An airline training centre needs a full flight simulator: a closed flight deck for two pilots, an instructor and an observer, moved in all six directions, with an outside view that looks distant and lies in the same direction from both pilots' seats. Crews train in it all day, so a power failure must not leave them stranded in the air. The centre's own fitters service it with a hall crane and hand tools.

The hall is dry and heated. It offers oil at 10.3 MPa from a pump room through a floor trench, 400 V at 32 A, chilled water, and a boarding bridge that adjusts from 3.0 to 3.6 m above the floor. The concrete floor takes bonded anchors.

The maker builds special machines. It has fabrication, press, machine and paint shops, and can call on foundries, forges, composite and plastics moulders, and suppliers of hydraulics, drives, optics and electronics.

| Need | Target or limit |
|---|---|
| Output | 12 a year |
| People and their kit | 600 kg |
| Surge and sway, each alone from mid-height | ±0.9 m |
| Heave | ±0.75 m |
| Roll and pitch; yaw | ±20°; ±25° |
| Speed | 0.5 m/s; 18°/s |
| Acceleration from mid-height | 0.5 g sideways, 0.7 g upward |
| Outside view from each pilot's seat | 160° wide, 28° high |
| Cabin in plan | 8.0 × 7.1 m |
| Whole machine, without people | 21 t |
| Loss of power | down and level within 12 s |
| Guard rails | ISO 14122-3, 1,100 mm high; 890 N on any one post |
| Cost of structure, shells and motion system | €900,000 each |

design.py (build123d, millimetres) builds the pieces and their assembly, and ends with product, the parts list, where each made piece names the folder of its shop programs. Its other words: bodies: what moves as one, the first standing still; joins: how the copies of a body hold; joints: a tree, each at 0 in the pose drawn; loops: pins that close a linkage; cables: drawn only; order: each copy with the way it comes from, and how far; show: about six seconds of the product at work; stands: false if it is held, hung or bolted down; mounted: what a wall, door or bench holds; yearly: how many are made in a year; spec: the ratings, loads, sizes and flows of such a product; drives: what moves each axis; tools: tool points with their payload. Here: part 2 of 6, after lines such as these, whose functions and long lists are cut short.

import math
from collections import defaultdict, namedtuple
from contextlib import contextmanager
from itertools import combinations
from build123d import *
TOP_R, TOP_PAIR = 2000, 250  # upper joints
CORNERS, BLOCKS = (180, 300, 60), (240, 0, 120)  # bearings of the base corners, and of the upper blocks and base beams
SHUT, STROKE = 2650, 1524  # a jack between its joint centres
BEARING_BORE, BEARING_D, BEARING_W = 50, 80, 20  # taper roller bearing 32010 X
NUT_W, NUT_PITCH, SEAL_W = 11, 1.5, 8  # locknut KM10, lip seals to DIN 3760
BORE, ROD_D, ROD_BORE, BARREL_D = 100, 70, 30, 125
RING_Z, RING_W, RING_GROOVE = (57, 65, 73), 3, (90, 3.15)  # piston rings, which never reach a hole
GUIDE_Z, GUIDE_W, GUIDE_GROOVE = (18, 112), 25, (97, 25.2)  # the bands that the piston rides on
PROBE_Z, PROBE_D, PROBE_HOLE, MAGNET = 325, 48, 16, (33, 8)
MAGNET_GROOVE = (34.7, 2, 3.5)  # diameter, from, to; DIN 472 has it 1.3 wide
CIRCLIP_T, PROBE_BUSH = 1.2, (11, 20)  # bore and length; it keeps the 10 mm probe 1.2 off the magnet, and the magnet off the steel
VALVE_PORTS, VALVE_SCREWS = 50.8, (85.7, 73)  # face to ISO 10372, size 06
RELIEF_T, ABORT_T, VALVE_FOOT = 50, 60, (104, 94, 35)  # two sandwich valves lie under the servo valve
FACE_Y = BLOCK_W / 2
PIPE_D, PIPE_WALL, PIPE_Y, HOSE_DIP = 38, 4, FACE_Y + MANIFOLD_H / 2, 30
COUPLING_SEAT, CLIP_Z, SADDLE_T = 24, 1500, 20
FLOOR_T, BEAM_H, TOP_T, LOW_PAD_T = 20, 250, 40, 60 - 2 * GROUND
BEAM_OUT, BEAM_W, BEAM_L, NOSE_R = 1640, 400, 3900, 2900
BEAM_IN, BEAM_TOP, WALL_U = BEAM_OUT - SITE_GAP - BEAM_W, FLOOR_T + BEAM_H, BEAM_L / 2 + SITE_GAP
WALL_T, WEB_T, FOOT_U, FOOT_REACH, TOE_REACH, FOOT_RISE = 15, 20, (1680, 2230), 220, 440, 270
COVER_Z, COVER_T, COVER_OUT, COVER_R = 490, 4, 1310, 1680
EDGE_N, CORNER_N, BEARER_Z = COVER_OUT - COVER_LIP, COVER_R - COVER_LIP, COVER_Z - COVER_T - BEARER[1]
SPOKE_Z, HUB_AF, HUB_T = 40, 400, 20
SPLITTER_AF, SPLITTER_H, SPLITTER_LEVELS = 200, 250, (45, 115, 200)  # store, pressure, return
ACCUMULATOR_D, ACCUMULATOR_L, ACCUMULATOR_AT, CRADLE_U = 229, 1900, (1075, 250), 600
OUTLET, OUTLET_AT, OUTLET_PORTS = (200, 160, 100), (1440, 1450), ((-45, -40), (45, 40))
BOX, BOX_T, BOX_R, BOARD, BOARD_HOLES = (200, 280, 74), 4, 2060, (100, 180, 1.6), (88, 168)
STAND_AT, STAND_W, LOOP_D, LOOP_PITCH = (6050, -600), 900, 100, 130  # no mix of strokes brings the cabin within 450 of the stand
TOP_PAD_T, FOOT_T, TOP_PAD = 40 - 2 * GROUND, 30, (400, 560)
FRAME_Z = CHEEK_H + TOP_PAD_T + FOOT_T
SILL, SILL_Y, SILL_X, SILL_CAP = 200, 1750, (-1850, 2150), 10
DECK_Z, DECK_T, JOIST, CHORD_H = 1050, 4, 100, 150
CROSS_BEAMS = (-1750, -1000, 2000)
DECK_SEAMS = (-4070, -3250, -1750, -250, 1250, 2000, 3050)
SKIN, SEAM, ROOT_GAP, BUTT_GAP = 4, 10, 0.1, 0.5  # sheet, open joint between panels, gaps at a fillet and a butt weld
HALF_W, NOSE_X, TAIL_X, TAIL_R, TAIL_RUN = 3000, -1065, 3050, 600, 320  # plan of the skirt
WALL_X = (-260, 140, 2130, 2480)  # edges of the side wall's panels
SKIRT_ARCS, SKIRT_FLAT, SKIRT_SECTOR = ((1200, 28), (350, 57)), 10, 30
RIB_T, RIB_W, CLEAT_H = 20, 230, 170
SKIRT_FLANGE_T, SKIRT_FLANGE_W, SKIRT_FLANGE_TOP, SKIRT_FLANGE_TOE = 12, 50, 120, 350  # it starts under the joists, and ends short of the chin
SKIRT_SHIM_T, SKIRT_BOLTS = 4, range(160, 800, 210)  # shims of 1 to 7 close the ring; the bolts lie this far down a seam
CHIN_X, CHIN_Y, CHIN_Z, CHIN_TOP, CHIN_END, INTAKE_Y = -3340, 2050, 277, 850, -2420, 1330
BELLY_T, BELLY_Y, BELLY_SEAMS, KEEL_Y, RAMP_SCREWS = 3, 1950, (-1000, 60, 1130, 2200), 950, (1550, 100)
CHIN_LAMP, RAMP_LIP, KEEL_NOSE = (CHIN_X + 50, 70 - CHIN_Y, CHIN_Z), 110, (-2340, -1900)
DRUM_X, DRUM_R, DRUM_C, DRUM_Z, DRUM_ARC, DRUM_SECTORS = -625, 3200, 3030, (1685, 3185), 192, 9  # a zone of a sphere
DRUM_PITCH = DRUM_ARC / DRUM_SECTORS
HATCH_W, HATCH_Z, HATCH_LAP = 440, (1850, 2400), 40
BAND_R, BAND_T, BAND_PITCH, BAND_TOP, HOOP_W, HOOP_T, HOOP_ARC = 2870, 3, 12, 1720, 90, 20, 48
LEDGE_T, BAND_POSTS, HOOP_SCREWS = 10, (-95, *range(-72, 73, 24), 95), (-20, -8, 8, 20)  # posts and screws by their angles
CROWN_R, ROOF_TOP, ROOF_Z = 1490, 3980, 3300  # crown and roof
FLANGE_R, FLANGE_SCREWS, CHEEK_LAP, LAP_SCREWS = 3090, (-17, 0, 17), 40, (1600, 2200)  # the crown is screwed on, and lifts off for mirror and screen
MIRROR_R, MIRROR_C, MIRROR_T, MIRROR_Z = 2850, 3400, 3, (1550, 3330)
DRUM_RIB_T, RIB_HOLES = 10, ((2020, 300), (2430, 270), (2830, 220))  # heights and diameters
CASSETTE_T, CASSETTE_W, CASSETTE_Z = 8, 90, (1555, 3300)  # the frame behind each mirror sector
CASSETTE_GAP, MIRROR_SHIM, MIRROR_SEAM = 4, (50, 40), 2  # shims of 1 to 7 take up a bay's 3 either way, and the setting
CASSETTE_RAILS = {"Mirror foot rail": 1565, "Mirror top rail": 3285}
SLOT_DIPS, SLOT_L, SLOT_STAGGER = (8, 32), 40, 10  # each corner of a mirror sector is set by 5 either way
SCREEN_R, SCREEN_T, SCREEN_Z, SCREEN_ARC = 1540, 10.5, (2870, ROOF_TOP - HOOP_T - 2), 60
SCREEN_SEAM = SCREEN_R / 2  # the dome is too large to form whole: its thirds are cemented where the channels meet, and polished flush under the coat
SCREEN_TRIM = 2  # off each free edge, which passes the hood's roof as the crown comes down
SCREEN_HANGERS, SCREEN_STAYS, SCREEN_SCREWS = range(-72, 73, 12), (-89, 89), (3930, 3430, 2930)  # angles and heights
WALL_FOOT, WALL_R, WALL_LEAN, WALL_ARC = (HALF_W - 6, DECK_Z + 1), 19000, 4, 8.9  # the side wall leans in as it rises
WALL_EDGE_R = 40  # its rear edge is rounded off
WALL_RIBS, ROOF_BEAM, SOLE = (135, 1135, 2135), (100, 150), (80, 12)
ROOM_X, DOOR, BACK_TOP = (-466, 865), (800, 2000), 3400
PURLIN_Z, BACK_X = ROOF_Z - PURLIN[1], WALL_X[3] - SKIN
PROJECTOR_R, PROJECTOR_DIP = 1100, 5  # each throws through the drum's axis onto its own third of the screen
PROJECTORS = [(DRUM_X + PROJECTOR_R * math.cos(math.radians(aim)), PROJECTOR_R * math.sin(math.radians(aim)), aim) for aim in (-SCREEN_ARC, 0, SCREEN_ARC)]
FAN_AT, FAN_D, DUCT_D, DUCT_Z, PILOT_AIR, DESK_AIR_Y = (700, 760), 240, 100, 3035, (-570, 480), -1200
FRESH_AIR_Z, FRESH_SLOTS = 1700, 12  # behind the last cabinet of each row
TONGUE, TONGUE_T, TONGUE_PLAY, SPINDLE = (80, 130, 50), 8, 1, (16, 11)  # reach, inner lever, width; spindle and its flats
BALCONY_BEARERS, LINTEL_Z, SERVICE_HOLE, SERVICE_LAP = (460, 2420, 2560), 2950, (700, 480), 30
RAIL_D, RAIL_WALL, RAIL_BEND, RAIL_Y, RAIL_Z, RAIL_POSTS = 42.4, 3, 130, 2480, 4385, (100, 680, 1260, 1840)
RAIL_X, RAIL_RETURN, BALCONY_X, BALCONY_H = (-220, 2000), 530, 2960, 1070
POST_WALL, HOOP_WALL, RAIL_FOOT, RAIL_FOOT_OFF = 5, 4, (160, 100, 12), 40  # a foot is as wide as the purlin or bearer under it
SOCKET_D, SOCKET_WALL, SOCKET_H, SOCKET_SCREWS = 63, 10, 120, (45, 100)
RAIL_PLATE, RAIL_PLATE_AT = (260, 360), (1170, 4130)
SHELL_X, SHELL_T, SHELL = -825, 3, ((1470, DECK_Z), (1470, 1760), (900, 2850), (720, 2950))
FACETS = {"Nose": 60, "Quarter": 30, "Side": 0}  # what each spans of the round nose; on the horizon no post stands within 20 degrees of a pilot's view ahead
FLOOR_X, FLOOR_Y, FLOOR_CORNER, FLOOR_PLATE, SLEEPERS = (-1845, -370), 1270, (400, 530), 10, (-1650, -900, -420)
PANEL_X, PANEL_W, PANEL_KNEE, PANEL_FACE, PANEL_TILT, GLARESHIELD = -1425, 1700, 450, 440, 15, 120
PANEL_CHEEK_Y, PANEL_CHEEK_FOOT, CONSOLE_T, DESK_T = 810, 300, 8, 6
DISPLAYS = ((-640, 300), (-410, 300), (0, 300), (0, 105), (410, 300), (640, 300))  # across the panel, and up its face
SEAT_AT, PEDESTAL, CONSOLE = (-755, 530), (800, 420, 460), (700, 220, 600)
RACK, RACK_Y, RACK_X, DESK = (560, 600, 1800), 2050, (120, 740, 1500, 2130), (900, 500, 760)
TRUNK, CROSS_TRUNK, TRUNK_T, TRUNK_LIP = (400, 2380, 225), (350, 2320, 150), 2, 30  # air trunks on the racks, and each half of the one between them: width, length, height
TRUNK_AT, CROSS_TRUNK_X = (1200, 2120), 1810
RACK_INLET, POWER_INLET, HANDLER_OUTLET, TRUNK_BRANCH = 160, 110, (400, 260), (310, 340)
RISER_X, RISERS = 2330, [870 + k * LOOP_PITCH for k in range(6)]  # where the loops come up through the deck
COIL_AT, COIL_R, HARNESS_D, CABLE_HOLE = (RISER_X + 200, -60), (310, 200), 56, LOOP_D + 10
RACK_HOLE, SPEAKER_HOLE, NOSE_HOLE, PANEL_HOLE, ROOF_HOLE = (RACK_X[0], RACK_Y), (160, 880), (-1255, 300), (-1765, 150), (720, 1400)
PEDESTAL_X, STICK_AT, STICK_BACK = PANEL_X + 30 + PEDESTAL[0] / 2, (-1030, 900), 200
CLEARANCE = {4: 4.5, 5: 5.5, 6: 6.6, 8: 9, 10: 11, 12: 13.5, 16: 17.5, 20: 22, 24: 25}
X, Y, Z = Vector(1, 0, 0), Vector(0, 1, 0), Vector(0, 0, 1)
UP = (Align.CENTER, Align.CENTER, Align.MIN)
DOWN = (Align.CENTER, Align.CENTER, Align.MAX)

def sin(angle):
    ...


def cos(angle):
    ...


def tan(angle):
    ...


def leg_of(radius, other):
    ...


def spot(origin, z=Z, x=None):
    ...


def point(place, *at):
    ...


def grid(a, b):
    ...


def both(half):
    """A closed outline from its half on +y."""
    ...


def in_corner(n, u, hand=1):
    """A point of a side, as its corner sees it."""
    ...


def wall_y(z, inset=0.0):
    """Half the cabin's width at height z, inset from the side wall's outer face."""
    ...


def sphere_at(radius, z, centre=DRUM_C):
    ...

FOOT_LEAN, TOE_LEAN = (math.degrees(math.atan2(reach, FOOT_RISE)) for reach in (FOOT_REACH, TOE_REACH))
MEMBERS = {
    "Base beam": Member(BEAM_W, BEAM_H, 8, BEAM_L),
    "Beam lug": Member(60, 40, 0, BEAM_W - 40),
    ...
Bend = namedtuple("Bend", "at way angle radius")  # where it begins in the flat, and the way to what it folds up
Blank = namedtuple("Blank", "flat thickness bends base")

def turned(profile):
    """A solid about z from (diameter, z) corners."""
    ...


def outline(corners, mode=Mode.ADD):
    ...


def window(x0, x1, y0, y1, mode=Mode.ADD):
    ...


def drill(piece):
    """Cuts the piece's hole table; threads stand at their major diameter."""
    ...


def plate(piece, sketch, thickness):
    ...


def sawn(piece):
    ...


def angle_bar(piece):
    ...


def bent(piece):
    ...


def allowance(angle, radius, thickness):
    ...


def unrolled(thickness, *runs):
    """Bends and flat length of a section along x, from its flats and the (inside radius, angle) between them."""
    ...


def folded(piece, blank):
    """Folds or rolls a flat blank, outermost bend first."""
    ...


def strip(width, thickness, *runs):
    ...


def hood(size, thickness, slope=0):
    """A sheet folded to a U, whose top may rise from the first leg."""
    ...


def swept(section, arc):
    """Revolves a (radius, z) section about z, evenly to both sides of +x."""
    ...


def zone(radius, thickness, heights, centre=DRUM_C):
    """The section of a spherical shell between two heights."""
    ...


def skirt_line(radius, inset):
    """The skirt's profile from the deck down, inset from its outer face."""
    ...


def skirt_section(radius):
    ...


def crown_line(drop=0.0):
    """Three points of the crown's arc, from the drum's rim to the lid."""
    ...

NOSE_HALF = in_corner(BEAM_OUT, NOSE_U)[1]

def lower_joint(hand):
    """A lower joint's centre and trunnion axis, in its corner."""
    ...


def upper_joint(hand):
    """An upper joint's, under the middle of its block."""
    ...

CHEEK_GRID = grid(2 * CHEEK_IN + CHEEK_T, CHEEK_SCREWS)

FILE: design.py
def head_room(joint):
    """Holes for the heads of the screws that hold the cheeks from behind."""
    with Locations(*[tuple(point(joint(hand), x, y, 0))[:2] for hand in (-1, 1) for x, y in CHEEK_GRID]):
        Circle(26, mode=Mode.SUBTRACT)


def make_corner_plate():
    with BuildSketch() as sketch:
        outline(both([in_corner(BEAM_IN, 1330), in_corner(BEAM_OUT, 1330), (NOSE_R, NOSE_HALF)]))
        head_room(lower_joint)
    return plate("Corner plate", sketch, TOP_T)


def foot_web(piece, reach, lean):
    under = MEMBERS["Foot flange"].w / 2
    with BuildSketch() as sketch:
        outline([(0, 0), (reach - under / cos(lean), 0), (0, FOOT_RISE - under / sin(lean))])
    return plate(piece, sketch, WEB_T)


def make_foot_web():
    return foot_web("Foot web", FOOT_REACH, FOOT_LEAN)


def make_toe_web():
    return foot_web("Toe web", TOE_REACH, TOE_LEAN)


def make_foot_flange():
    return sawn("Foot flange")


def make_toe_flange():
    return sawn("Toe flange")


def make_spoke():
    return sawn("Spoke")


def make_hub_plate():
    with BuildSketch() as sketch:
        RegularPolygon(HUB_AF / 2, 6, major_radius=False, rotation=30)
        Circle(35, mode=Mode.SUBTRACT)
    return plate("Hub plate", sketch, HUB_T)


def make_distribution_block():
    with BuildPart() as part:
        with BuildSketch():
            RegularPolygon(SPLITTER_AF / 2, 6, major_radius=False)
        extrude(amount=SPLITTER_H)
        drill("Distribution block")
    return part.part


def make_outlet_block():
    with BuildPart() as part:
        Box(*OUTLET, align=UP)
        drill("Outlet block")
    return part.part


CRADLE_W, CRADLE_LUG, CRADLE_SPLIT = 2 * (BEAM_IN - ACCUMULATOR_AT[0]), 20, 4


def make_cradle():
    with BuildSketch() as sketch:
        outline([(-CRADLE_W / 2, -CRADLE_SPLIT / 2), (CRADLE_W / 2, -CRADLE_SPLIT / 2), (CRADLE_W / 2, -190), (0, -190), (-CRADLE_W / 2, -70)])
        Circle(ACCUMULATOR_D / 2, mode=Mode.SUBTRACT)
    return plate("Cradle", sketch, WEB_T)


def make_cradle_cap():
    with BuildSketch() as sketch:
        Circle(ACCUMULATOR_D / 2 + 16)
        Rectangle(CRADLE_W - 4, 2 * CRADLE_LUG + CRADLE_SPLIT)
        Circle(ACCUMULATOR_D / 2, mode=Mode.SUBTRACT)
        window(-CRADLE_W, CRADLE_W, -CRADLE_W, CRADLE_SPLIT / 2, Mode.SUBTRACT)
    return plate("Cradle cap", sketch, WEB_T)


def make_centre_cover():
    u = (COVER_R - COVER_OUT * cos(60)) / sin(60)
    with BuildSketch() as sketch:
        outline(both([(2, 0), (COVER_R * cos(60) + 2, COVER_R * sin(60) - 1), (COVER_OUT, u)]))
    return plate("Centre cover", sketch, COVER_T)


def make_edge_bearer():
    return sawn("Edge bearer")


def make_corner_bearer():
    return sawn("Corner bearer")


def make_seam_bearer():
    return sawn("Seam bearer")


def make_inner_bearer():
    return sawn("Inner bearer")


def make_middle_bearer():
    return sawn("Middle bearer")


POST_D = 30
POST_FOOT = (80, 8)
POSTS = {piece: BEARER_Z - POST_FOOT[1] - z for piece, z in (("Cover post", BEAM_TOP), ("Centre post", SPOKE_Z + MEMBERS["Spoke"].h))}


def make_post_foot():
    with BuildSketch() as sketch:
        RectangleRounded(POST_FOOT[0], POST_FOOT[0], 10)
        Circle(5, mode=Mode.SUBTRACT)  # vent
    return plate("Post foot", sketch, POST_FOOT[1])


def post(piece):
    with BuildPart() as part:
        Cylinder(POST_D / 2, POSTS[piece], align=UP)
    return part.part


def make_cover_post():
    return post("Cover post")


def make_centre_post():
    return post("Centre post")


def servo_box_blank():
    radius = 1.5 * BOX_T
    half = [size / 2 - radius - BOX_T for size in BOX[:2]]
    rise = allowance(90, radius, BOX_T) + BOX[2] - radius - BOX_T
    with BuildSketch() as flat:
        Rectangle(2 * (half[0] + rise), 2 * half[1] - 2)
        Rectangle(2 * half[0] - 2, 2 * (half[1] + rise))
    return Blank(flat.sketch, BOX_T, [Bend((half[0] * x, half[1] * y), (x, y), 90, radius) for x, y in ((0, 1), (0, -1), (1, 0), (-1, 0))], (0, 0))


def make_servo_box():
    return folded("Servo box", servo_box_blank())


def make_servo_box_lid():
    with BuildSketch() as sketch:
        RectangleRounded(BOX[0] + 4, BOX[1] + 4, 4)
    return plate("Servo box lid", sketch, BOX_T)


def make_servo_board():
    with BuildSketch() as sketch:
        Rectangle(*BOARD[:2])
        with Locations(*grid(*BOARD_HOLES)):
            Circle(4.3 / 2, mode=Mode.SUBTRACT)
    return plate("Servo board", sketch, BOARD[2])


STAND_FOOT, STAND_ANCHORS, STAND_REACH, STAND_T = (500, 260), ((-190, 0), (190, 0)), 260, 20
CABINET_AT, CABINET_W, BRIDGE_SWITCH_Y = (-170, 200), 500, -250


def make_stand_foot():
    with BuildSketch() as sketch:
        RectangleRounded(*STAND_FOOT, 30)
        with Locations(*STAND_ANCHORS):
            Circle(13, mode=Mode.SUBTRACT)
    return plate("Stand foot", sketch, STAND_T)


def make_stand_post():
    return sawn("Stand post")


def make_stand_rung():
    return sawn("Stand rung")


def cable_holes(*places, d=CABLE_HOLE):
    with Locations(*places):
        Circle(d / 2, mode=Mode.SUBTRACT)


def make_stand_head():
    (x, y), reach, end = CABINET_AT, CABINET_W / 2, STAND_W / 2 + 80
    with BuildSketch() as sketch:
        outline([(x + reach, -end), (x + reach, end), (x - reach, end), (x - reach, y - reach - 40), (-80, y - reach - 40), (-80, -end)])
        fillet(sketch.vertices(), 30)
        cable_holes(*[(-STAND_REACH, y + k * LOOP_PITCH) for k in (-1, 0, 1)])
    return plate("Stand head", sketch, STAND_T)


# ---------------------------------------------------------------- platform frame
def make_sill():
    return sawn("Sill")


def make_sill_cap():
    with BuildSketch() as sketch:
        RectangleRounded(SILL, SILL, 2 * MEMBERS["Sill"].wall)
        with Locations((0, -60)):
            Circle(6, mode=Mode.SUBTRACT)  # vent
    return plate("Sill cap", sketch, SILL_CAP)


def make_cross_beam():
    return sawn("Cross beam")


def make_diagonal():
    return sawn("Diagonal")


def make_nose_beam():
    return sawn("Nose beam")


def make_chord():
    return sawn("Chord")


def make_frame_post():
    return sawn("Frame post")


def make_brace():
    return sawn("Brace")


def make_cross_brace():
    return sawn("Cross brace")


def make_balcony_bearer():
    return sawn("Balcony bearer")


def make_rack_rail():
    return sawn("Rack rail")


def make_rack_keeper():
    return angle_bar("Rack keeper")


def make_nose_bearer():
    return sawn("Nose bearer")


def make_short_nose_bearer():
    return sawn("Short nose bearer")


def make_chin_bearer():
    return sawn("Chin bearer")


def make_belly_bearer():
    return sawn("Belly bearer")


def make_outrigger():
    return sawn("Outrigger")


def make_nose_joist():
    return sawn("Nose joist")


def make_chin_joist():
    return sawn("Chin joist")


def make_front_joist():
    return sawn("Front joist")


def make_joist():
    return sawn("Joist")


def make_tail_joist():
    return sawn("Tail joist")


FOOT = (TOP_PAD[0] + 40, TOP_PAD[1])


def make_frame_foot():
    with BuildSketch() as sketch:
        RectangleRounded(*FOOT, 20)
        head_room(upper_joint)
    return plate("Frame foot", sketch, FOOT_T)


def make_loop_bracket():
    with BuildSketch() as sketch:
        window(CROSS_BEAMS[2] + SILL / 2, RISER_X + 90, RISERS[0] - 90, RISERS[-1] + 90)
        cable_holes(*[(RISER_X, y) for y in RISERS])
    return plate("Loop bracket", sketch, STAND_T)


def deck(piece, k):
    edge = SKIN + 2
    with BuildSketch() as sketch:
        window(NOSE_X, TAIL_X - edge, 0, HALF_W - edge)
        fillet(sketch.vertices().group_by(Axis.X)[-1].sort_by(Axis.Y)[-1], TAIL_R - edge)
        with Locations((NOSE_X, 0)):
            Circle(HALF_W - edge)
        window(DECK_SEAMS[k] + 2, DECK_SEAMS[k + 1] - 2, 0, HALF_W, Mode.INTERSECT)
        cable_holes(*[(RISER_X, y) for y in RISERS], RACK_HOLE, SPEAKER_HOLE, NOSE_HOLE)
    return plate(piece, sketch, DECK_T)


def make_nose_deck():
    return deck("Nose deck", 0)


def make_chin_deck():
    return deck("Chin deck", 1)


def make_front_deck():
    return deck("Front deck", 2)


def make_middle_deck():
    return deck("Middle deck", 3)


def make_rear_deck():
    return deck("Rear deck", 4)


def make_tail_deck():
    return deck("Tail deck", 5)


# ---------------------------------------------------------------- belly and skirt
FOLD_R = 1.5 * BELLY_T
RAMP_X = SILL_X[0] - 30
RAMP = math.degrees(math.atan2(CHIN_Z + BELLY_T - FRAME_Z, RAMP_X - CHIN_END))


def foot_notches():
    for angle in BLOCKS:
        with Locations(Rot(0, 0, angle) * Pos(TOP_R, 0)):
            Rectangle(FOOT[0] + 20, FOOT[1] + 20, mode=Mode.SUBTRACT)


def chin_blank(hand):
    """Floor, side and front of one half of the chin; the walls stand out of the skirt at the corner only."""
    x, y = CHIN_X + FOLD_R + BELLY_T, CHIN_Y - FOLD_R - BELLY_T
    rise = allowance(90, FOLD_R, BELLY_T) + CHIN_TOP - CHIN_Z - FOLD_R - BELLY_T
    corners = [(x + 2, 1), (CHIN_END - 2, 1), (CHIN_END - 2, y + rise - 80), (CHIN_END - 200, y + rise), (x + 2, y + rise), (x + 2, y - 2), (x - rise, y - 2), (x - rise, SILL_Y + 80), (x - 60, INTAKE_Y), (x + 2, INTAKE_Y)]
    with BuildSketch() as flat:
        outline([(a, hand * b) for a, b in corners])
        window(CHIN_X + 260, CHIN_X + 320, -1230, 1230, Mode.SUBTRACT)  # air slot
        with Locations((-2610, -780) if hand < 0 else (-2520, 650)):
            Circle(30 if hand < 0 else 55, mode=Mode.SUBTRACT)  # drain and inspection holes
    return Blank(flat.sketch, BELLY_T, [Bend((x, hand * SILL_Y), (-1, 0), 90, FOLD_R), Bend((CHIN_END - 100, hand * y), (0, hand), 90, FOLD_R)], (CHIN_END - 100, hand * 100))


def make_left_chin():
    return folded("Left chin", chin_blank(-1))


def make_right_chin():
    return folded("Right chin", chin_blank(1))


def make_chin_cap():
    with BuildSketch() as sketch:
        window(0, 150, 0, 150)
    return plate("Chin cap", sketch, BELLY_T)


RAMP_EDGE = (RAMP_X - 30, SILL_Y + SILL / 2), (RAMP_X - (RAMP_X - CHIN_END) / cos(RAMP) + 2, CHIN_Y)  # the slanted side, in the flat


def ramp_blank(hand):
    with BuildSketch() as flat:
        outline([(x, hand * y) for x, y in ((RAMP_EDGE[1][0], 1), (BELLY_SEAMS[0] - 1, 1), (BELLY_SEAMS[0] - 1, RAMP_EDGE[0][1]), *RAMP_EDGE)])
        foot_notches()
    return Blank(flat.sketch, BELLY_T, [Bend((RAMP_X, hand * 100), (-1, 0), RAMP, FOLD_R)], (RAMP_X + 100, hand * 100))


def make_ramp_lip():
    with BuildSketch() as sketch:
        outline([(0, 0), (math.dist(*RAMP_EDGE) - 5, 0), (math.dist(*RAMP_EDGE) - 5, RAMP_LIP / 2), (0, RAMP_LIP)])
    return plate("Ramp lip", sketch, BELLY_T)


def make_left_ramp():
    return folded("Left ramp", ramp_blank(-1))


def make_right_ramp():
    return folded("Right ramp", ramp_blank(1))


def belly(piece, k):
    with BuildSketch() as sketch:
        outline([(BELLY_SEAMS[k] + 1, 1), (BELLY_SEAMS[k + 1] - 1, 1), (BELLY_SEAMS[k + 1] - 1, BELLY_Y), (BELLY_SEAMS[k] + 1, BELLY_Y if k else SILL_Y + SILL / 2)])
        foot_notches()
    return plate(piece, sketch, BELLY_T)


def make_front_belly():
    return belly("Front belly", 0)


def make_middle_belly():
    return belly("Middle belly", 1)


def make_rear_belly():
    return belly("Rear belly", 2)


def make_keel_rail():
    return sawn("Keel rail")


def make_keel_nose():
    return sawn("Keel nose")


NOTCH_Z = CHIN_TOP + BELLY_T + 2 - DECK_Z


def chin_notch(hand):
    x, y = NOSE_X - CHIN_X + 2, CHIN_Y + 2
    return [tuple(point(Rot(0, 0, hand * 1.5 * SKIRT_SECTOR), a, -hand * b, 0))[:2] for a, b in ((x, y), (x - 760, y), (x - 330, y - 400), (x, y - 900))]


def skirt_sector(hand):
    """One sixth of the nose; the two that the chin stands out of are notched for it."""
    with BuildPart() as part:
        swept(skirt_section(HALF_W), SKIRT_SECTOR - math.degrees(SEAM / HALF_W))
        if hand:
            with BuildSketch(Plane.XY.offset(NOTCH_Z)):
                outline(chin_notch(hand))
            extrude(amount=-DECK_Z, mode=Mode.SUBTRACT)
            with Locations((*chin_notch(hand)[0], NOTCH_Z)):
                Box(400, 200, 40, align=DOWN, mode=Mode.SUBTRACT)  # corner relief
    return part.part


def make_nose_skirt():
    return skirt_sector(0)


def make_left_chin_skirt():
    return skirt_sector(-1)


def make_right_chin_skirt():
    return skirt_sector(1)


SKIRT_RUNS = {"Front skirt": WALL_X[1] - NOSE_X, "Side skirt": WALL_X[2] - WALL_X[1], "Tail skirt": HALF_W - TAIL_R - TAIL_RUN}


def skirt_blank(piece):
    (upper, a), (lower, b) = SKIRT_ARCS
    return strip(SKIRT_RUNS[piece] - SEAM, SKIN, SKIRT_FLAT, (upper - SKIN, a), SKIRT_FLAT, (lower - SKIN, b), SKIRT_FLAT)


def make_front_skirt():
    return folded("Front skirt", skirt_blank("Front skirt"))


def make_side_skirt():
    return folded("Side skirt", skirt_blank("Side skirt"))


def make_tail_skirt():
    return folded("Tail skirt", skirt_blank("Tail skirt"))


def make_corner_skirt():
    section = skirt_section(TAIL_R)
    with BuildPart() as part:
        swept(section, 90)
        for way in (-1, 1):
            extrude(Rot(0, 0, 45 * way) * (Plane.XZ * section), TAIL_RUN - SEAM / 2, dir=(-sin(45), way * cos(45), 0))
    return part.part


def skirt_rib(piece, depth):
    edges, top, toe = skirt_line(0, SKIN + ROOT_GAP)
    with BuildSketch() as sketch:
        with BuildLine():
            add(edges)
            Polyline(toe, toe + Vector(0, 50), (-RIB_W, -500), (-RIB_W, 0), top)
        make_face()
        window(-HALF_W, 0, -depth, -DECK_T, Mode.INTERSECT)
    return plate(piece, sketch, RIB_T)


def make_skirt_rib():
    return skirt_rib("Skirt rib", DECK_Z)


def make_skirt_cleat():
    return skirt_rib("Skirt cleat", CLEAT_H)


def make_skirt_flange():
    (outer, *outer_ends), (inner, *inner_ends) = skirt_line(0, SKIN + ROOT_GAP), skirt_line(0, SKIN + SKIRT_FLANGE_W)
    with BuildSketch() as sketch:
        with BuildLine():
            add([*outer, *inner])
            for a, b in zip(outer_ends, inner_ends):
                Line(a, b)
        make_face()
        window(-SKIRT_FLANGE_TOE, 0, -DECK_Z, -SKIRT_FLANGE_TOP, Mode.INTERSECT)
    return plate("Skirt flange", sketch, SKIRT_FLANGE_T)


# ---------------------------------------------------------------- display
HOOP_R, CHEEK_SHEET, MIRROR_BACK = BAND_R - BAND_T, DRUM_RIB_T / 2, MIRROR_R + MIRROR_T + ROOT_GAP
CHEEK_R = (CROWN_R + SKIN - (CHEEK_SHEET + SKIN) * cos(DRUM_ARC / 2)) / sin(DRUM_ARC / 2)  # the drum's cheeks meet the room's walls


def ring_sector(piece, outer, inner, arc, thickness, inset=0):
    apex = inset / sin(arc / 2)
    with BuildSketch() as sketch:
        Circle(outer)
        Circle(inner, mode=Mode.SUBTRACT)
        outline(both([(apex, 0), (apex + 2 * outer, 2 * outer * tan(arc / 2))]), Mode.INTERSECT)
    return plate(piece, sketch, thickness)


def make_band_hoop():
    return ring_sector("Band hoop", HOOP_R - 0.1, HOOP_R - HOOP_W, HOOP_ARC, HOOP_T)


def make_band_post():
    return sawn("Band post")


def band_roll(arc):
    return arc - math.degrees((SEAM + 2) / BAND_R)


def band_blank(arc):
    return strip(BAND_TOP - DECK_Z - 2, BAND_T, 1, (HOOP_R, band_roll(arc)), 1)


def make_band_panel():
    return folded("Band panel", band_blank(BAND_PITCH))


def make_band_end():
    return folded("Band end", band_blank(BAND_PITCH / 2))


def make_drum_ledge():
    return ring_sector("Drum ledge", sphere_at(DRUM_R - SKIN - ROOT_GAP, BAND_TOP)[0], HOOP_R - HOOP_W + 20, HOOP_ARC, LEDGE_T)


def drum_sector(hatch):
    with BuildPart() as part:
        swept(zone(DRUM_R, SKIN, DRUM_Z), DRUM_PITCH - math.degrees(BUTT_GAP / DRUM_R))
        if hatch:
            with BuildSketch(Plane.YZ), Locations(*HATCH_HOLES):
                RectangleRounded(*HATCH_HOLE, 20)
            extrude(amount=DRUM_R, mode=Mode.SUBTRACT)
            drill("Hatch sector")
    return part.part


HATCH_HOLE = ((HATCH_W - 3 * HATCH_LAP) / 2, HATCH_Z[1] - HATCH_Z[0] - 2 * HATCH_LAP)
HATCH_HOLES = [(side * (HATCH_HOLE[0] + HATCH_LAP) / 2, sum(HATCH_Z) / 2) for side in (-1, 1)]


def make_drum_sector():
    return drum_sector(False)


def make_hatch_sector():
    return drum_sector(True)


def make_hatch():
    with BuildPart() as part:
        swept(zone(DRUM_R + SKIN + ROOT_GAP, SKIN, HATCH_Z), DRUM_PITCH)
        Box(3 * DRUM_R, HATCH_W, 3 * DRUM_R, mode=Mode.INTERSECT)
        drill("Hatch")
    return part.part


CROWN_DROP = SKIN / cos(25)  # the crown's thickness, measured upright


def make_crown_sector():
    outer, inner = crown_line(SKIN - CROWN_DROP - ROOT_GAP), crown_line(SKIN - ROOT_GAP)
    with BuildSketch() as section:
        with BuildLine():
            ThreePointArc(*outer)
            ThreePointArc(*inner)
            Line(outer[0], inner[0])
            Line(outer[2], inner[2])
        make_face()
    with BuildPart() as part:
        swept(section.sketch, DRUM_PITCH - math.degrees(BUTT_GAP / DRUM_R))
    return part.part


def make_drum_rib():
    outer, inner = DRUM_R - SKIN - ROOT_GAP, MIRROR_R + 18
    with BuildSketch() as sketch:
        add(zone(outer, outer / 2, (BAND_TOP + LEDGE_T, DRUM_Z[1] - LEDGE_T)))
        with Locations((0, MIRROR_C)):
            Circle(inner, mode=Mode.SUBTRACT)
        for z, d in RIB_HOLES:
            cable_holes(((sphere_at(outer, z)[0] + sphere_at(inner, z, MIRROR_C)[0]) / 2, z), d=d)
    return plate("Drum rib", sketch, DRUM_RIB_T)


def make_drum_flange():
    return ring_sector("Drum flange", sphere_at(DRUM_R - SKIN - ROOT_GAP, DRUM_Z[1])[0], FLANGE_R, HOOP_ARC, LEDGE_T)


def make_crown_flange():
    under = Edge.make_three_point_arc(*crown_line(SKIN))
    return ring_sector("Crown flange", under.arc_center.X + leg_of(under.radius, DRUM_Z[1] + LEDGE_T - under.arc_center.Y), FLANGE_R, HOOP_ARC, LEDGE_T)


def make_drum_cheek():
    with BuildSketch() as sketch:
        add(zone(DRUM_R, DRUM_R - 100, DRUM_Z))
        window(0, CHEEK_R, 0, ROOF_TOP, Mode.SUBTRACT)
    return plate("Drum cheek", sketch, SKIN)


def make_band_cheek():
    with BuildSketch() as sketch:
        window(CHEEK_R, BAND_R, DECK_Z + 1, BAND_TOP)
    return plate("Band cheek", sketch, CHEEK_SHEET)


def make_crown_cheek():
    arc = crown_line()
    with BuildSketch() as sketch:
        with BuildLine():
            ThreePointArc(*arc)
            Polyline(arc[2], (arc[2][0], DRUM_Z[1]), (arc[0][0], DRUM_Z[1]), arc[0])
        make_face()
        window(CROWN_R, MIRROR_R - 100, DRUM_Z[1] - CHEEK_LAP, DRUM_Z[1])
        window(0, CHEEK_R, 0, 2 * ROOF_TOP, Mode.SUBTRACT)
    return plate("Crown cheek", sketch, CHEEK_SHEET)


def make_mirror_sector():
    with BuildPart() as part:
        swept(zone(MIRROR_R + MIRROR_T, MIRROR_T, MIRROR_Z, MIRROR_C), DRUM_PITCH - math.degrees(MIRROR_SEAM / MIRROR_R))
    return part.part


def mirror_slots():
    """The two parallel slots of a mirror rib, in its plane."""
    radius = MIRROR_R + 55
    return [Pos(radius * cos(dip), MIRROR_C - radius * sin(dip)) * Rot(0, 0, -sum(SLOT_DIPS) / 2) for dip in SLOT_DIPS]


def make_mirror_rib():
    with BuildSketch() as sketch:
        add(zone(MIRROR_BACK + CASSETTE_W, CASSETTE_W, CASSETTE_Z, MIRROR_C))
        with Locations(*mirror_slots()):
            SlotOverall(SLOT_L, CLEARANCE[8], mode=Mode.SUBTRACT)
    return plate("Mirror rib", sketch, CASSETTE_T)


def mirror_rail(piece):
    inner, _ = sphere_at(MIRROR_BACK, CASSETTE_RAILS[piece] + CASSETTE_T, MIRROR_C)
    return ring_sector(piece, inner + CASSETTE_W - 20, inner, DRUM_PITCH, CASSETTE_T, DRUM_RIB_T / 2 + CASSETTE_GAP + CASSETTE_T)


def make_mirror_foot_rail():
    return mirror_rail("Mirror foot rail")


def make_mirror_top_rail():
    return mirror_rail("Mirror top rail")


def make_crown_lid():
    with BuildSketch() as sketch:
        Circle(CROWN_R)
        window(0, CROWN_R, -CROWN_R, CROWN_R, Mode.INTERSECT)
    return plate("Crown lid", sketch, SKIN)


def make_ridge_beam():
    return angle_bar("Ridge beam")


def make_lid_beam():
    return angle_bar("Lid beam")


def make_screen_hoop():
    rim, _ = sphere_at(SCREEN_R, SCREEN_Z[1], MIRROR_C)
    return ring_sector("Screen hoop", round(rim), round(rim) - 80, SCREEN_ARC, HOOP_T)


def screen_bracket(piece, lowest_screw):
    with BuildSketch() as sketch:
        add(zone(SCREEN_R - SCREEN_T - ROOT_GAP, 60, (lowest_screw - 25, ROOF_TOP - HOOP_T), MIRROR_C))
    return plate(piece, sketch, RIB_T)


def make_screen_hanger():
    return screen_bracket("Screen hanger", SCREEN_SCREWS[0])


def make_screen_stay():
    return screen_bracket("Screen stay", SCREEN_SCREWS[-1])


def screen_third(piece, right, left):
    """The dome is clear. The image forms in a diffusing coat of 0.1 on its convex face, which spreads a point by under an arc minute."""
    with BuildPart() as part:
        swept(zone(SCREEN_R, SCREEN_T, SCREEN_Z, MIRROR_C), 3 * SCREEN_ARC)
        with BuildSketch():
            window(SCREEN_TRIM, 2 * SCREEN_R, right + ROOT_GAP, left - ROOT_GAP)
        extrude(amount=ROOF_TOP, mode=Mode.INTERSECT)
        drill(piece)
    return part.part


def make_screen():
    return screen_third("Screen", -SCREEN_SEAM, SCREEN_SEAM)


def make_left_screen():
    return screen_third("Left screen", SCREEN_SEAM, 2 * SCREEN_R)


def make_right_screen():
    return screen_third("Right screen", -2 * SCREEN_R, -SCREEN_SEAM)


# ---------------------------------------------------------------- rear compartment
WALL_RUNS = {"Wall fin": WALL_X[1] - WALL_X[0] - SEAM, "Wall panel": (WALL_X[2] - WALL_X[1]) / 2, "Wall end": WALL_X[3] - WALL_X[2] - SEAM}
WALL_LIFT = {"Wall fin": 8, "Wall panel": 0, "Wall end": 8}  # the narrow panels stand clear of the skirt
SOLE_Y = HALF_W - 130


def wall_blank(piece):
    return strip(WALL_RUNS[piece], SKIN, SKIRT_FLAT - WALL_LIFT[piece], (WALL_R - SKIN, WALL_ARC), SKIRT_FLAT)


def make_wall_fin():
    return folded("Wall fin", wall_blank("Wall fin"))


def make_wall_panel():
    return folded("Wall panel", wall_blank("Wall panel"))


def make_wall_end():
    return folded("Wall end", wall_blank("Wall end"))

def make_wall_edge():
    """x points out of the wall at its middle, and z aft."""
    axis = Axis((-WALL_R, 0, 0), Z)
    with BuildSketch(Plane.XZ) as section:
        with Locations((-WALL_EDGE_R, 0)):
            Circle(WALL_EDGE_R)
            Circle(WALL_EDGE_R - SKIN, mode=Mode.SUBTRACT)
        window(-WALL_EDGE_R, 1, 0, WALL_EDGE_R + 1, Mode.INTERSECT)
    with BuildPart() as part:
        revolve(section.sketch.rotate(axis, -WALL_ARC / 2), axis, WALL_ARC)
    return part.part


def inside_wall(low, high, inner):
    """A (y, z) outline that follows the side wall from low to high and returns by the inner corners."""
    arc = [(wall_y(z, SKIN + ROOT_GAP), z) for z in (low, (low + high) / 2, high)]
    with BuildSketch() as sketch:
        with BuildLine():
            ThreePointArc(*arc)
            Polyline(arc[2], *inner, arc[0])
        make_face()
    return sketch


def make_wall_rib():
    low, y = DECK_Z + SOLE[1], MEMBERS["Roof beam"].length / 2 - 100
    return plate("Wall rib", inside_wall(low, PURLIN_Z, [(y, PURLIN_Z), (y, ROOF_Z - 250), (SOLE_Y - 100, 2100), (SOLE_Y - 60, low)]), RIB_T)


def make_front_wall():
    return plate("Front wall", inside_wall(DECK_Z, ROOF_Z, [(CROWN_R + SKIN, ROOF_Z), (CROWN_R + SKIN, DECK_Z)]), SKIN)


BACK_Y = 1500


def make_outer_back():
    with BuildSketch() as sketch:
        add(inside_wall(DECK_Z, BACK_TOP, [(BACK_Y, BACK_TOP), (BACK_Y, DECK_Z)]).sketch)
        with Locations((RACK_Y, FRESH_AIR_Z)), GridLocations(0, 30, 1, FRESH_SLOTS):
            SlotOverall(500, 8, mode=Mode.SUBTRACT)  # they let in what the hood's fans blow out
    return plate("Outer back", sketch, SKIN)


def make_inner_back():
    with BuildSketch() as sketch:
        window(1, BACK_Y, DECK_Z, BACK_TOP)
        window(0, DOOR[0] / 2, 0, DECK_Z + DOOR[1], Mode.SUBTRACT)
    return plate("Inner back", sketch, SKIN)


DOOR_T, DOOR_LAP = 6, 20


def make_door():
    with BuildSketch() as sketch:
        window(-DOOR[0] / 2 - DOOR_LAP, DOOR[0] / 2 + DOOR_LAP, SOLE[1] + 6, DOOR[1] + DOOR_LAP)
        fillet(sketch.vertices(), 15)
    return plate("Door", sketch, DOOR_T)


def make_latch_tongue():
    with BuildSketch() as sketch:  # its tail is the lever that opens the door from inside
        window(-TONGUE[0], TONGUE[1], -TONGUE[2] / 2, TONGUE[2] / 2)
        fillet(sketch.vertices(), 12)
        RectangleRounded(SPINDLE[0] + 0.3, SPINDLE[1] + 0.3, 1, mode=Mode.SUBTRACT)
    return plate("Latch tongue", sketch, TONGUE_T)


def make_back_sole():
    return sawn("Back sole")


def make_back_post():
    return sawn("Back post")


def make_door_lintel():
    return sawn("Door lintel")


def make_door_rib():
    return sawn("Door rib")


def make_ladder_foot():
    return sawn("Ladder foot")


def make_ladder_stile():
    return sawn("Ladder stile")


def make_ladder_rung():
    return sawn("Ladder rung")


def make_ladder_stay():
    return sawn("Ladder stay")


def make_cage_sole():
    return sawn("Cage sole")


def make_cage_post():
    return sawn("Cage post")


def make_cage_rail():
    return sawn("Cage rail")


def make_cage_tie():
    return sawn("Cage tie")


def make_landing_rail():
    return sawn("Landing rail")


def make_room_wall():
    with BuildSketch() as sketch:
        window(*ROOM_X, DECK_Z, ROOF_TOP)
        for x in RACK_X[:2]:  # the racks behind it are served through these
            window(x - RACK[0] / 2 - 30 * (x == RACK_X[0]), x + RACK[0] / 2, DECK_Z + 80, LINTEL_Z, Mode.SUBTRACT)
    return plate("Room wall", sketch, SKIN)


def make_room_post():
    return sawn("Room post")


def make_wall_sole():
    return sawn("Wall sole")


def make_room_sole():
    return sawn("Room sole")


def make_roof_beam():
    return sawn("Roof beam")


def make_gantry_beam():
    return sawn("Gantry beam")


def make_inner_purlin():
    return sawn("Inner purlin")


def make_seam_purlin():
    return sawn("Seam purlin")


def make_outer_purlin():
    return sawn("Outer purlin")


def make_hood_beam():
    return sawn("Hood beam")


def make_inner_roof():
    with BuildSketch() as sketch:
        window(ROOM_X[0] + SKIN, WALL_X[3] - SKIN, 1, CROWN_R)
        cable_holes(ROOF_HOLE)
        cable_holes(FAN_AT, d=FAN_D)
    return plate("Inner roof", sketch, SKIN)


def make_outer_roof():
    with BuildSketch() as sketch:
        window(WALL_X[0], WALL_X[3] - SKIN, CROWN_R + SKIN, wall_y(ROOF_Z + SKIN, SKIN + ROOT_GAP))
    return plate("Outer roof", sketch, SKIN)


def make_hood_roof():
    with BuildSketch() as sketch:
        outline(both([(DRUM_X, CROWN_R - 10), (ROOM_X[0] + 10, CROWN_R - 10), (ROOM_X[0] + 10, CROWN_R + SKIN), (ROOM_X[1], CROWN_R + SKIN)]))
    return plate("Hood roof", sketch, SKIN)


def make_hood_back():
    with BuildSketch() as sketch:
        window(-CROWN_R, CROWN_R, ROOF_Z + SKIN, ROOF_TOP)
        with Locations(*[(y, (ROOF_Z + ROOF_TOP) / 2) for _, y, _ in PROJECTORS]):
            RectangleRounded(*SERVICE_HOLE, 30, mode=Mode.SUBTRACT)  # each projector is served through its own opening
    return plate("Hood back", sketch, SKIN)


def make_hood_cover():
    with BuildSketch() as sketch:
        RectangleRounded(*(size + 2 * SERVICE_LAP for size in SERVICE_HOLE), 15)
        with GridLocations(0, 40, 1, 9):
            SlotOverall(500, 8, mode=Mode.SUBTRACT)  # the projector's cooling air
    return plate("Hood cover", sketch, SKIN)


def make_bulkhead():
    with BuildSketch() as sketch:
        window(-CROWN_R, CROWN_R, SHELL[1][1] + 100, ROOF_Z)
        outline([(hand * (y + 5), z + 8) for hand in (1, -1) for y, z in SHELL[::hand]], Mode.SUBTRACT)
    return plate("Bulkhead", sketch, SKIN)


PROJECTOR_STAND, PROJECTOR_STAND_T = (560, 700, 160), 8


def make_projector_stand():
    return folded("Projector stand", hood(PROJECTOR_STAND, PROJECTOR_STAND_T, PROJECTOR_DIP))


def make_balcony_rail():
    return bent("Balcony rail")


def make_corner_rail():
    return bent("Corner rail")


def make_balcony_board():
    return sawn("Balcony board")


def make_corner_board():
    return sawn("Corner board")


def make_left_knee_rail():
    return sawn("Left knee rail")


def make_right_knee_rail():
    return sawn("Right knee rail")


def make_rail_plate():
    with BuildSketch() as sketch:
        RectangleRounded(*RAIL_PLATE, 15)
    return plate("Rail plate", sketch, SKIN)


CLAMP_SEAT = 24  # from a tube clamp's centre to the floor of its socket
RAIL_TUBES = {"Roof rail": RAIL_X[1] - RAIL_X[0] - 2 * CLAMP_SEAT, "Roof rail end": RAIL_RETURN - 2 * CLAMP_SEAT, "Roof rail post": RAIL_Z - ROOF_Z - SKIN - RAIL_FOOT[2] - CLAMP_SEAT,
              **{f"{side} back rail": MEMBERS[f"{side} knee rail"].length - 2 * CLAMP_SEAT for side in ("Left", "Right")}}


def rail_tube(piece, wall=RAIL_WALL):
    with BuildPart() as part:
        Cylinder(RAIL_D / 2, RAIL_TUBES[piece], align=UP)
        Hole(RAIL_D / 2 - wall)
    return part.part


def make_roof_rail():
    return rail_tube("Roof rail")


def rail_foot(piece):
    with BuildSketch() as sketch:
        with Locations((RAIL_FOOT_OFF, 0)):
            RectangleRounded(*RAIL_FOOT[:2], 10)
        Circle(6, mode=Mode.SUBTRACT)  # vent
    return plate(piece, sketch, RAIL_FOOT[2])


def make_rail_foot():
    return rail_foot("Rail foot")


def make_balcony_foot():
    return rail_foot("Balcony foot")


def make_rail_socket():
    with BuildPart() as part:
        Cylinder(SOCKET_D / 2, SOCKET_H, align=UP)
        Hole(SOCKET_D / 2 - SOCKET_WALL)
        chamfer(part.edges().filter_by(GeomType.CIRCLE).group_by(SortBy.RADIUS)[0], 1)
        drill("Rail socket")
    return part.part


def make_roof_rail_end():
    return rail_tube("Roof rail end")


def make_roof_rail_post():
    return rail_tube("Roof rail post", POST_WALL)


def make_left_back_rail():
    return rail_tube("Left back rail")


def make_right_back_rail():
    return rail_tube("Right back rail")


# ---------------------------------------------------------------- flight deck
PANES = {"Nose": "Windscreen", "Quarter": "Quarter window", "Side": "Side window"}
PANE_T, WINDOW_RIM, PANE_LAP = 5, 40, 25


def shell_blank(kind):
    """A facet of the flight deck's shell: wall, window and brow."""
    arc = FACETS[kind]
    corners = [Vector(r * cos(arc / 2), z) for r, z in SHELL]
    halves = [(corner.X - SHELL_T - 1) * tan(arc / 2) if arc else (ROOM_X[0] - SHELL_X) / 2 for corner in corners]
    sides = [b - a for a, b in zip(corners, corners[1:])]
    angles = [a.get_angle(b) for a, b in zip(sides, sides[1:])]
    a, b = ((FOLD_R + SHELL_T) * tan(angle / 2) for angle in angles)
    bends, length = unrolled(SHELL_T, sides[0].length - a, (FOLD_R, angles[0]), sides[1].length - a - b, (FOLD_R, angles[1]), sides[2].length - b)
    brow, sill = (bend.at[0] for bend in bends)
    with BuildSketch() as light:
        outline(both([(sill, halves[1]), (brow, halves[2])]))
        offset(amount=-WINDOW_RIM)
        fillet(light.vertices(), 40)
    with BuildSketch() as flat:
        outline(both([(0, halves[0]), (sill + 4, halves[1]), (brow - 1, halves[2]), (brow + 4, halves[2]), (length, halves[3])]))
        add(light.sketch, mode=Mode.SUBTRACT)
    return Blank(flat.sketch, SHELL_T, bends, (100, 0)), light.sketch


def make_nose_shell():
    return folded("Nose shell", shell_blank("Nose")[0])


def make_quarter_shell():
    return folded("Quarter shell", shell_blank("Quarter")[0])


def make_side_shell():
    return folded("Side shell", shell_blank("Side")[0])


def pane(kind):
    with BuildSketch() as sketch:
        add(shell_blank(kind)[1])
        offset(amount=PANE_LAP)
    return plate(PANES[kind], sketch, PANE_T)


def make_windscreen():
    return pane("Nose")


def make_quarter_window():
    return pane("Quarter")


def make_side_window():
    return pane("Side")


def make_shell_roof():
    radius = SHELL[-1][0] + 15
    with BuildSketch() as sketch:
        outline(both([*((SHELL_X - radius * cos(angle), radius * sin(angle)) for angle in (0, FACETS["Nose"], 90)), (ROOM_X[0] - 2, radius)]))
    return plate("Shell roof", sketch, 6)


def make_sleeper():
    return sawn("Sleeper")


def make_cockpit_floor():
    with BuildSketch() as sketch:
        outline(both([(FLOOR_X[0], FLOOR_Y - FLOOR_CORNER[1]), (FLOOR_X[0] + FLOOR_CORNER[0], FLOOR_Y), (FLOOR_X[1], FLOOR_Y)]))
        cable_holes((PEDESTAL_X - STICK_BACK, 0), *both([PANEL_HOLE, STICK_AT]))
    return plate("Cockpit floor", sketch, FLOOR_PLATE)


def panel_blank():
    """Knee wall, instrument face and glareshield."""
    blank = strip(PANEL_W, SKIN, PANEL_KNEE, (1.5 * SKIN, PANEL_TILT), PANEL_FACE, (1.5 * SKIN, -90 - PANEL_TILT), GLARESHIELD)
    face = blank.bends[0].at[0] - PANEL_FACE
    with BuildSketch() as flat:
        add(blank.flat)
        with Locations((0, -SEAT_AT[1]), (0, SEAT_AT[1])):
            RectangleRounded(2 * PANEL_KNEE - 120, 480, 40, mode=Mode.SUBTRACT)  # foot wells
        with Locations(*[(face + up, y) for y, up in DISPLAYS]):
            RectangleRounded(172, 172, 4, mode=Mode.SUBTRACT)
    return blank._replace(flat=flat.sketch)


def make_instrument_panel():
    return folded("Instrument panel", panel_blank())


def make_panel_cheek():
    knee, run = PANEL_KNEE + 1.5 * SKIN * tan(PANEL_TILT / 2), PANEL_FACE - 10
    x, z = run * sin(PANEL_TILT), knee + run * cos(PANEL_TILT)
    with BuildSketch() as sketch:
        outline([(0, 0), (PANEL_CHEEK_FOOT, 0), (x + 40, z), (x, z), (0, knee)])
    return plate("Panel cheek", sketch, CONSOLE_T)


def console_blank(size):
    blank = hood(size, CONSOLE_T)
    with BuildSketch() as flat:
        add(blank.flat)
        cable_holes((blank.flat.face().center().X - STICK_BACK, 0), d=50)
    return blank._replace(flat=flat.sketch)


def make_pedestal():
    return folded("Pedestal", console_blank(PEDESTAL))


def make_side_console():
    return folded("Side console", console_blank(CONSOLE))


def make_instructor_desk():
    return folded("Instructor desk", hood(DESK, DESK_T))


def trunk_floor(size, ends, openings):
    """A trunk runs along y. Its floor has a lip on both sides, and is folded up inside the hood at each closed end."""
    (width, length, height), radius = size, 1.5 * TRUNK_T
    root, flap = length / 2 - radius - TRUNK_T, allowance(90, radius, TRUNK_T) + height - radius - TRUNK_T - BUTT_GAP
    with BuildSketch() as flat:
        window(-width / 2 - TRUNK_LIP, width / 2 + TRUNK_LIP, *(end * (root - 1 if end in ends else length / 2) for end in (-1, 1)))
        with Locations(*[(0, end * root) for end in ends]):
            RectangleRounded(width - 2 * (TRUNK_T + BUTT_GAP), 2 * flap, radius)
        add(openings, mode=Mode.SUBTRACT)
    return Blank(flat.sketch, TRUNK_T, [Bend((0, end * root), (0, end), 90, radius) for end in ends], (0, 0))


def trunk_floor_blank():
    with BuildSketch() as openings:
        with Locations(*[(0, x - TRUNK_AT[0]) for x in RACK_X[:3]]):
            Circle(RACK_INLET / 2)
        with Locations((0, RACK_X[3] - TRUNK_AT[0])):
            RectangleRounded(*HANDLER_OUTLET[::-1], 20)
    return trunk_floor(TRUNK, (-1, 1), openings.sketch)


def cross_floor_blank():
    with BuildSketch() as opening, Locations((0, TRUNK_AT[1] - CROSS_TRUNK[1] / 2)):
        RectangleRounded(*TRUNK_BRANCH, 20)
    return trunk_floor(CROSS_TRUNK, (1,), opening.sketch)


def trunk_hood_blank():
    blank = hood(TRUNK, TRUNK_T)
    with BuildSketch() as flat:
        add(blank.flat)
        with Locations((blank.flat.face().center().X, TRUNK_AT[0] - CROSS_TRUNK_X)):
            RectangleRounded(*TRUNK_BRANCH[::-1], 20, mode=Mode.SUBTRACT)
    return blank._replace(flat=flat.sketch)


def make_trunk_floor():
    return folded("Trunk floor", trunk_floor_blank())


def make_trunk_hood():
    return folded("Trunk hood", trunk_hood_blank())


def make_cross_trunk_floor():
    return folded("Cross trunk floor", cross_floor_blank())


def make_cross_trunk_hood():
    return folded("Cross trunk hood", hood(CROSS_TRUNK, TRUNK_T))


# ---------------------------------------------------------------- bought parts
SOCKET_HEADS = {4: (7, 3), 5: (8.5, 4), 6: (10, 5), 8: (13, 6), 10: (16, 8), 12: (18, 10), 16: (24, 14), 20: (30, 17)}  # across, key
BUTTON_HEADS = {4: (7.6, 2.5), 6: (10.5, 4), 8: (14, 5)}
ELBOW_H, ELBOW_REACH, PORT_L, UNION, CHECK_L, ABORT_PLUG = 62, 120, 18, (36, 16, 30), 72, 145  # UNION: the swivel nut's thread, from and to


def hexagon(across, z0, z1, mode=Mode.ADD):
    with BuildSketch(Plane.XY.offset(z0)) as sketch:
        RegularPolygon(across / 2, 6, major_radius=False)
    extrude(sketch.sketch, z1 - z0, mode=mode)


def block(size, at=(0, 0, 0), mode=Mode.ADD):
    with Locations(at):
        Box(*size, align=UP, mode=mode)


def rod(d, length, at=(0, 0, 0), way=Z, mode=Mode.ADD):
    with Locations(spot(at, way)):
        Cylinder(d / 2, length, align=UP, mode=mode)


def fixing_holes(places, size, deep):
    for x, y in places:
        rod(CLEARANCE[size], deep, (x, y, 0), mode=Mode.SUBTRACT)


def make_cap_screw(size, length):
    with BuildPart() as part:
        rod(size, length, way=-Z)
        rod(SOCKET_HEADS[size][0], size)
        hexagon(SOCKET_HEADS[size][1], 0.45 * size, size, Mode.SUBTRACT)
    return part.part


def make_button_screw(size, length):
    across, key = BUTTON_HEADS[size]
    with BuildPart() as part:
        add(turned([(0, -length), (size, -length), (size, 0), (across, 0), (across, 0.08 * size), (0.8 * across, 0.33 * size), (0.7 * size, 0.55 * size), (0, 0.55 * size)]))
        hexagon(key, 0.2 * size, size, Mode.SUBTRACT)
    return part.part


def make_screen_screw(size, length):
    with BuildPart() as part:
        rod(4 * size, 2)  # its captive washer spreads the load on the acrylic
        with Locations((0, 0, 2)):
            add(make_button_screw(size, length + 2))
    return part.part


def make_bolt(size, length):
    with BuildPart() as part:
        rod(size, length, way=-Z)
        hexagon(36, 0, 15)
    return part.part


def make_set_screw(size, length):
    with BuildPart() as part:
        rod(size, length, way=-Z)
        hexagon(size / 2, -0.6 * size, 0, Mode.SUBTRACT)
    return part.part


def make_dowel(d, length):
    with BuildPart() as part:
        rod(d, length)
        chamfer(part.edges().filter_by(GeomType.CIRCLE), d / 10)
    return part.part


RIVET_NUT, LUG_T = (11, 17), 2


def make_rivet_nut():
    with BuildPart() as part:  # the flush head and the bulge under the sheet are left off
        rod(*RIVET_NUT, way=-Z)
        Hole(4)
    return part.part


def make_skirt_nut():
    with BuildPart() as part:  # M8 with a nylon insert, ISO 7040
        hexagon(13, 0, 6.8)
        rod(12, 9.2)
        Hole(4)
    return part.part


def slotted_shim(thickness):
    length, width = MIRROR_SHIM
    with BuildPart() as part:
        block((length, width, thickness), (length / 5, 0, 0))
        with BuildSketch():
            SlotCenterPoint((-length, 0), (0, 0), CLEARANCE[8])
        extrude(amount=thickness, mode=Mode.SUBTRACT)
    return part.part


def make_mirror_shim():
    return slotted_shim(CASSETTE_GAP)


def make_skirt_shim():
    return slotted_shim(SKIRT_SHIM_T)


def make_grommet():
    return turned([(CABLE_HOLE - 7, -FLOOR_PLATE), (CABLE_HOLE, -FLOOR_PLATE), (CABLE_HOLE, 0), (CABLE_HOLE + 12, 0), (CABLE_HOLE + 10, 3), (CABLE_HOLE - 7, 3)])


def make_anchor():
    with BuildPart() as part:  # stud, washer and nut; what is set in the floor is left off
        rod(24, 50, (0, 0, -STAND_T))
        rod(56, 5)
        hexagon(36, 5, 26)
    return part.part


def make_o_ring(bore_d, cord):
    with BuildPart() as part:
        Torus((bore_d + cord) / 2, cord / 2)
    return part.part


def make_bearing_cup():
    return turned([(67, 0), (BEARING_D, 0), (BEARING_D, 15.5), (75.4, 15.5)])


def make_bearing_cone():
    return turned([(BEARING_BORE, 0), (58, 0), (58, 1.5), (67.75, 1.5), (75.34, 15.5), (64, 17), (64, BEARING_W), (BEARING_BORE, BEARING_W)])


def make_locknut():
    with BuildPart() as part:
        rod(70, NUT_W)
        Hole(BEARING_BORE / 2)
        with PolarLocations(35, 4):
            Box(5, 6, 3 * NUT_W, mode=Mode.SUBTRACT)
    return part.part


def make_lip_seal(shaft, seat):
    return turned([(seat, 0), (seat, SEAL_W), (shaft + 2, SEAL_W), (shaft, 3), (shaft, 2), (shaft + 4, 2), (shaft + 5, SEAL_W - 2), (seat - 4, SEAL_W - 2), (seat - 4, 0)])


def make_sealing_cap():
    return turned([(BEARING_D - 5, 0), (BEARING_D, 0), (BEARING_D, 10), (0, 10), (0, 8), (BEARING_D - 5, 8)])


def screw_in(thread, length, across, high, *body, passage=0):
    """A unit that screws into a port: thread, hexagon, and the (diameter, top) steps above it."""
    with BuildPart() as part:
        rod(thread, length, way=-Z)
        hexagon(across, 0, high)
        for d, top in body:
            rod(d, top - high, (0, 0, high))
            high = top
        if passage:
            Hole(passage / 2)
    return part.part


def make_grease_nipple():
    return screw_in(8, 6, 9, 4, (4, 8), (6.5, 12))


def make_pressure_sensor():
    return screw_in(14, 12, 22, 10, (21, 50), (15, 75))


def make_limit_switch():
    with BuildPart() as part:
        add(screw_in(12, 15, 17, 8, (15, 45)))
        rod(10, FACE_Y - BORE / 2 - 1, way=-Z)
    return part.part


def valve_ports(screws_deep, deep):
    fixing_holes(grid(*VALVE_SCREWS), 10, screws_deep)
    with PolarLocations(VALVE_PORTS / 2, 4):
        Cylinder(8, deep, align=UP, mode=Mode.SUBTRACT)


def make_abort_valve():
    """Powered, its four ways are open. Unpowered, its spool shuts all four off from the servo valve, joins P to B, and meters A to T."""
    with BuildPart() as part:
        block((*VALVE_FOOT[:2], ABORT_T))
        rod(40, 85, (0, 0, ABORT_T / 2), X)  # spring cap and flow regulator
        rod(45, ABORT_PLUG - 25, (0, 0, ABORT_T / 2), -X)  # pilot solenoid
        rod(15, ABORT_PLUG, (0, 0, ABORT_T / 2), -X)
        valve_ports(ABORT_T, ABORT_T)
    return part.part


def make_relief_valve():
    """Next to the jack: it relieves both A and B to T, and lets each draw from T."""
    with BuildPart() as part:
        block((*VALVE_FOOT[:2], RELIEF_T))
        for out in (X, -X):
            rod(27, 95, (0, 0, RELIEF_T / 2), out)
        valve_ports(RELIEF_T, RELIEF_T)
    return part.part


def make_check_valve():
    return screw_in(33, PORT_L, 46, 40, (40, 48), (50, CHECK_L), passage=24)


def make_small_coupling():
    return screw_in(14, 12, 19, 8, (16, 14), (21, 30), passage=8)


def make_line_coupling():
    return screw_in(33, PORT_L, 46, 14, (40, 22), (50, 46), passage=24)


def make_pipe_coupling():
    with BuildPart() as part:
        add(screw_in(33, PORT_L, 55, 16, (50, 24), passage=24))
        hexagon(60, 24, 52)
        rod(PIPE_D, 40, (0, 0, COUPLING_SEAT), mode=Mode.SUBTRACT)
    return part.part


def make_port_stud():
    return screw_in(33, PORT_L, 41, 14, UNION[::2], passage=24)


def make_hose_elbow():
    with BuildPart() as part:
        hexagon(41, UNION[1], UNION[2] + 8)
        rod(32, ELBOW_H - UNION[2], (0, 0, UNION[2]))
        block((40, 40, 40), (0, 0, ELBOW_H - 20))
        rod(36, 50, (0, 0, ELBOW_H), X)
        rod(48, ELBOW_REACH - 50, (50, 0, ELBOW_H), X)
        rod(UNION[0], UNION[2], mode=Mode.SUBTRACT)
        rod(24, ELBOW_H + 14, mode=Mode.SUBTRACT)
        rod(22, ELBOW_REACH, (0, 0, ELBOW_H), X, Mode.SUBTRACT)
    return part.part


def make_servo_valve():
    with BuildPart() as part:
        block(VALVE_FOOT)
        block((62, 130, 50), (0, 0, 35))  # spool
        rod(44, 150, (0, -75, 60), Y)
        block((52, 70, 45), (0, 0, 85))  # torque motor and flapper
        rod(22, 30, (0, 35, 108), Y)
        valve_ports(VALVE_FOOT[2], 30)
    return part.part


def make_position_probe():
    return turned([(0, -12), (16, -12), (16, 0), (PROBE_D - 0.05, 0), (PROBE_D - 0.05, 40), (10, 40), (10, STROKE + 190), (0, STROKE + 190)])


def make_ring_magnet():
    return turned([(13.5, 0), (MAGNET[0], 0), MAGNET, (13.5, MAGNET[1])])


def make_circlip():
    with BuildPart() as part:
        with BuildSketch():
            Circle(MAGNET_GROOVE[0] / 2)
            with Locations((0.6, 0)):
                Circle(14.6, mode=Mode.SUBTRACT)
            window(0, 20, -4.5, 4.5, Mode.SUBTRACT)
            with Locations((12.6, -7), (12.6, 7)):
                Circle(2.4)
                Circle(1.25, mode=Mode.SUBTRACT)
        extrude(amount=CIRCLIP_T)
    return part.part


def make_piston_ring():
    with BuildPart() as part:
        rod(BORE - 0.04, RING_W)
        Hole(46)
        block((20, 0.4, RING_W), (BORE / 2, 0, 0), Mode.SUBTRACT)
    return part.part


def make_guide_band():
    with BuildPart() as part:  # a strip that is laid round its groove
        rod(BORE - 0.08, GUIDE_W)
        Hole(GUIDE_GROOVE[0] / 2)
        block((20, 2, GUIDE_W), (BORE / 2, 0, 0), Mode.SUBTRACT)
    return part.part
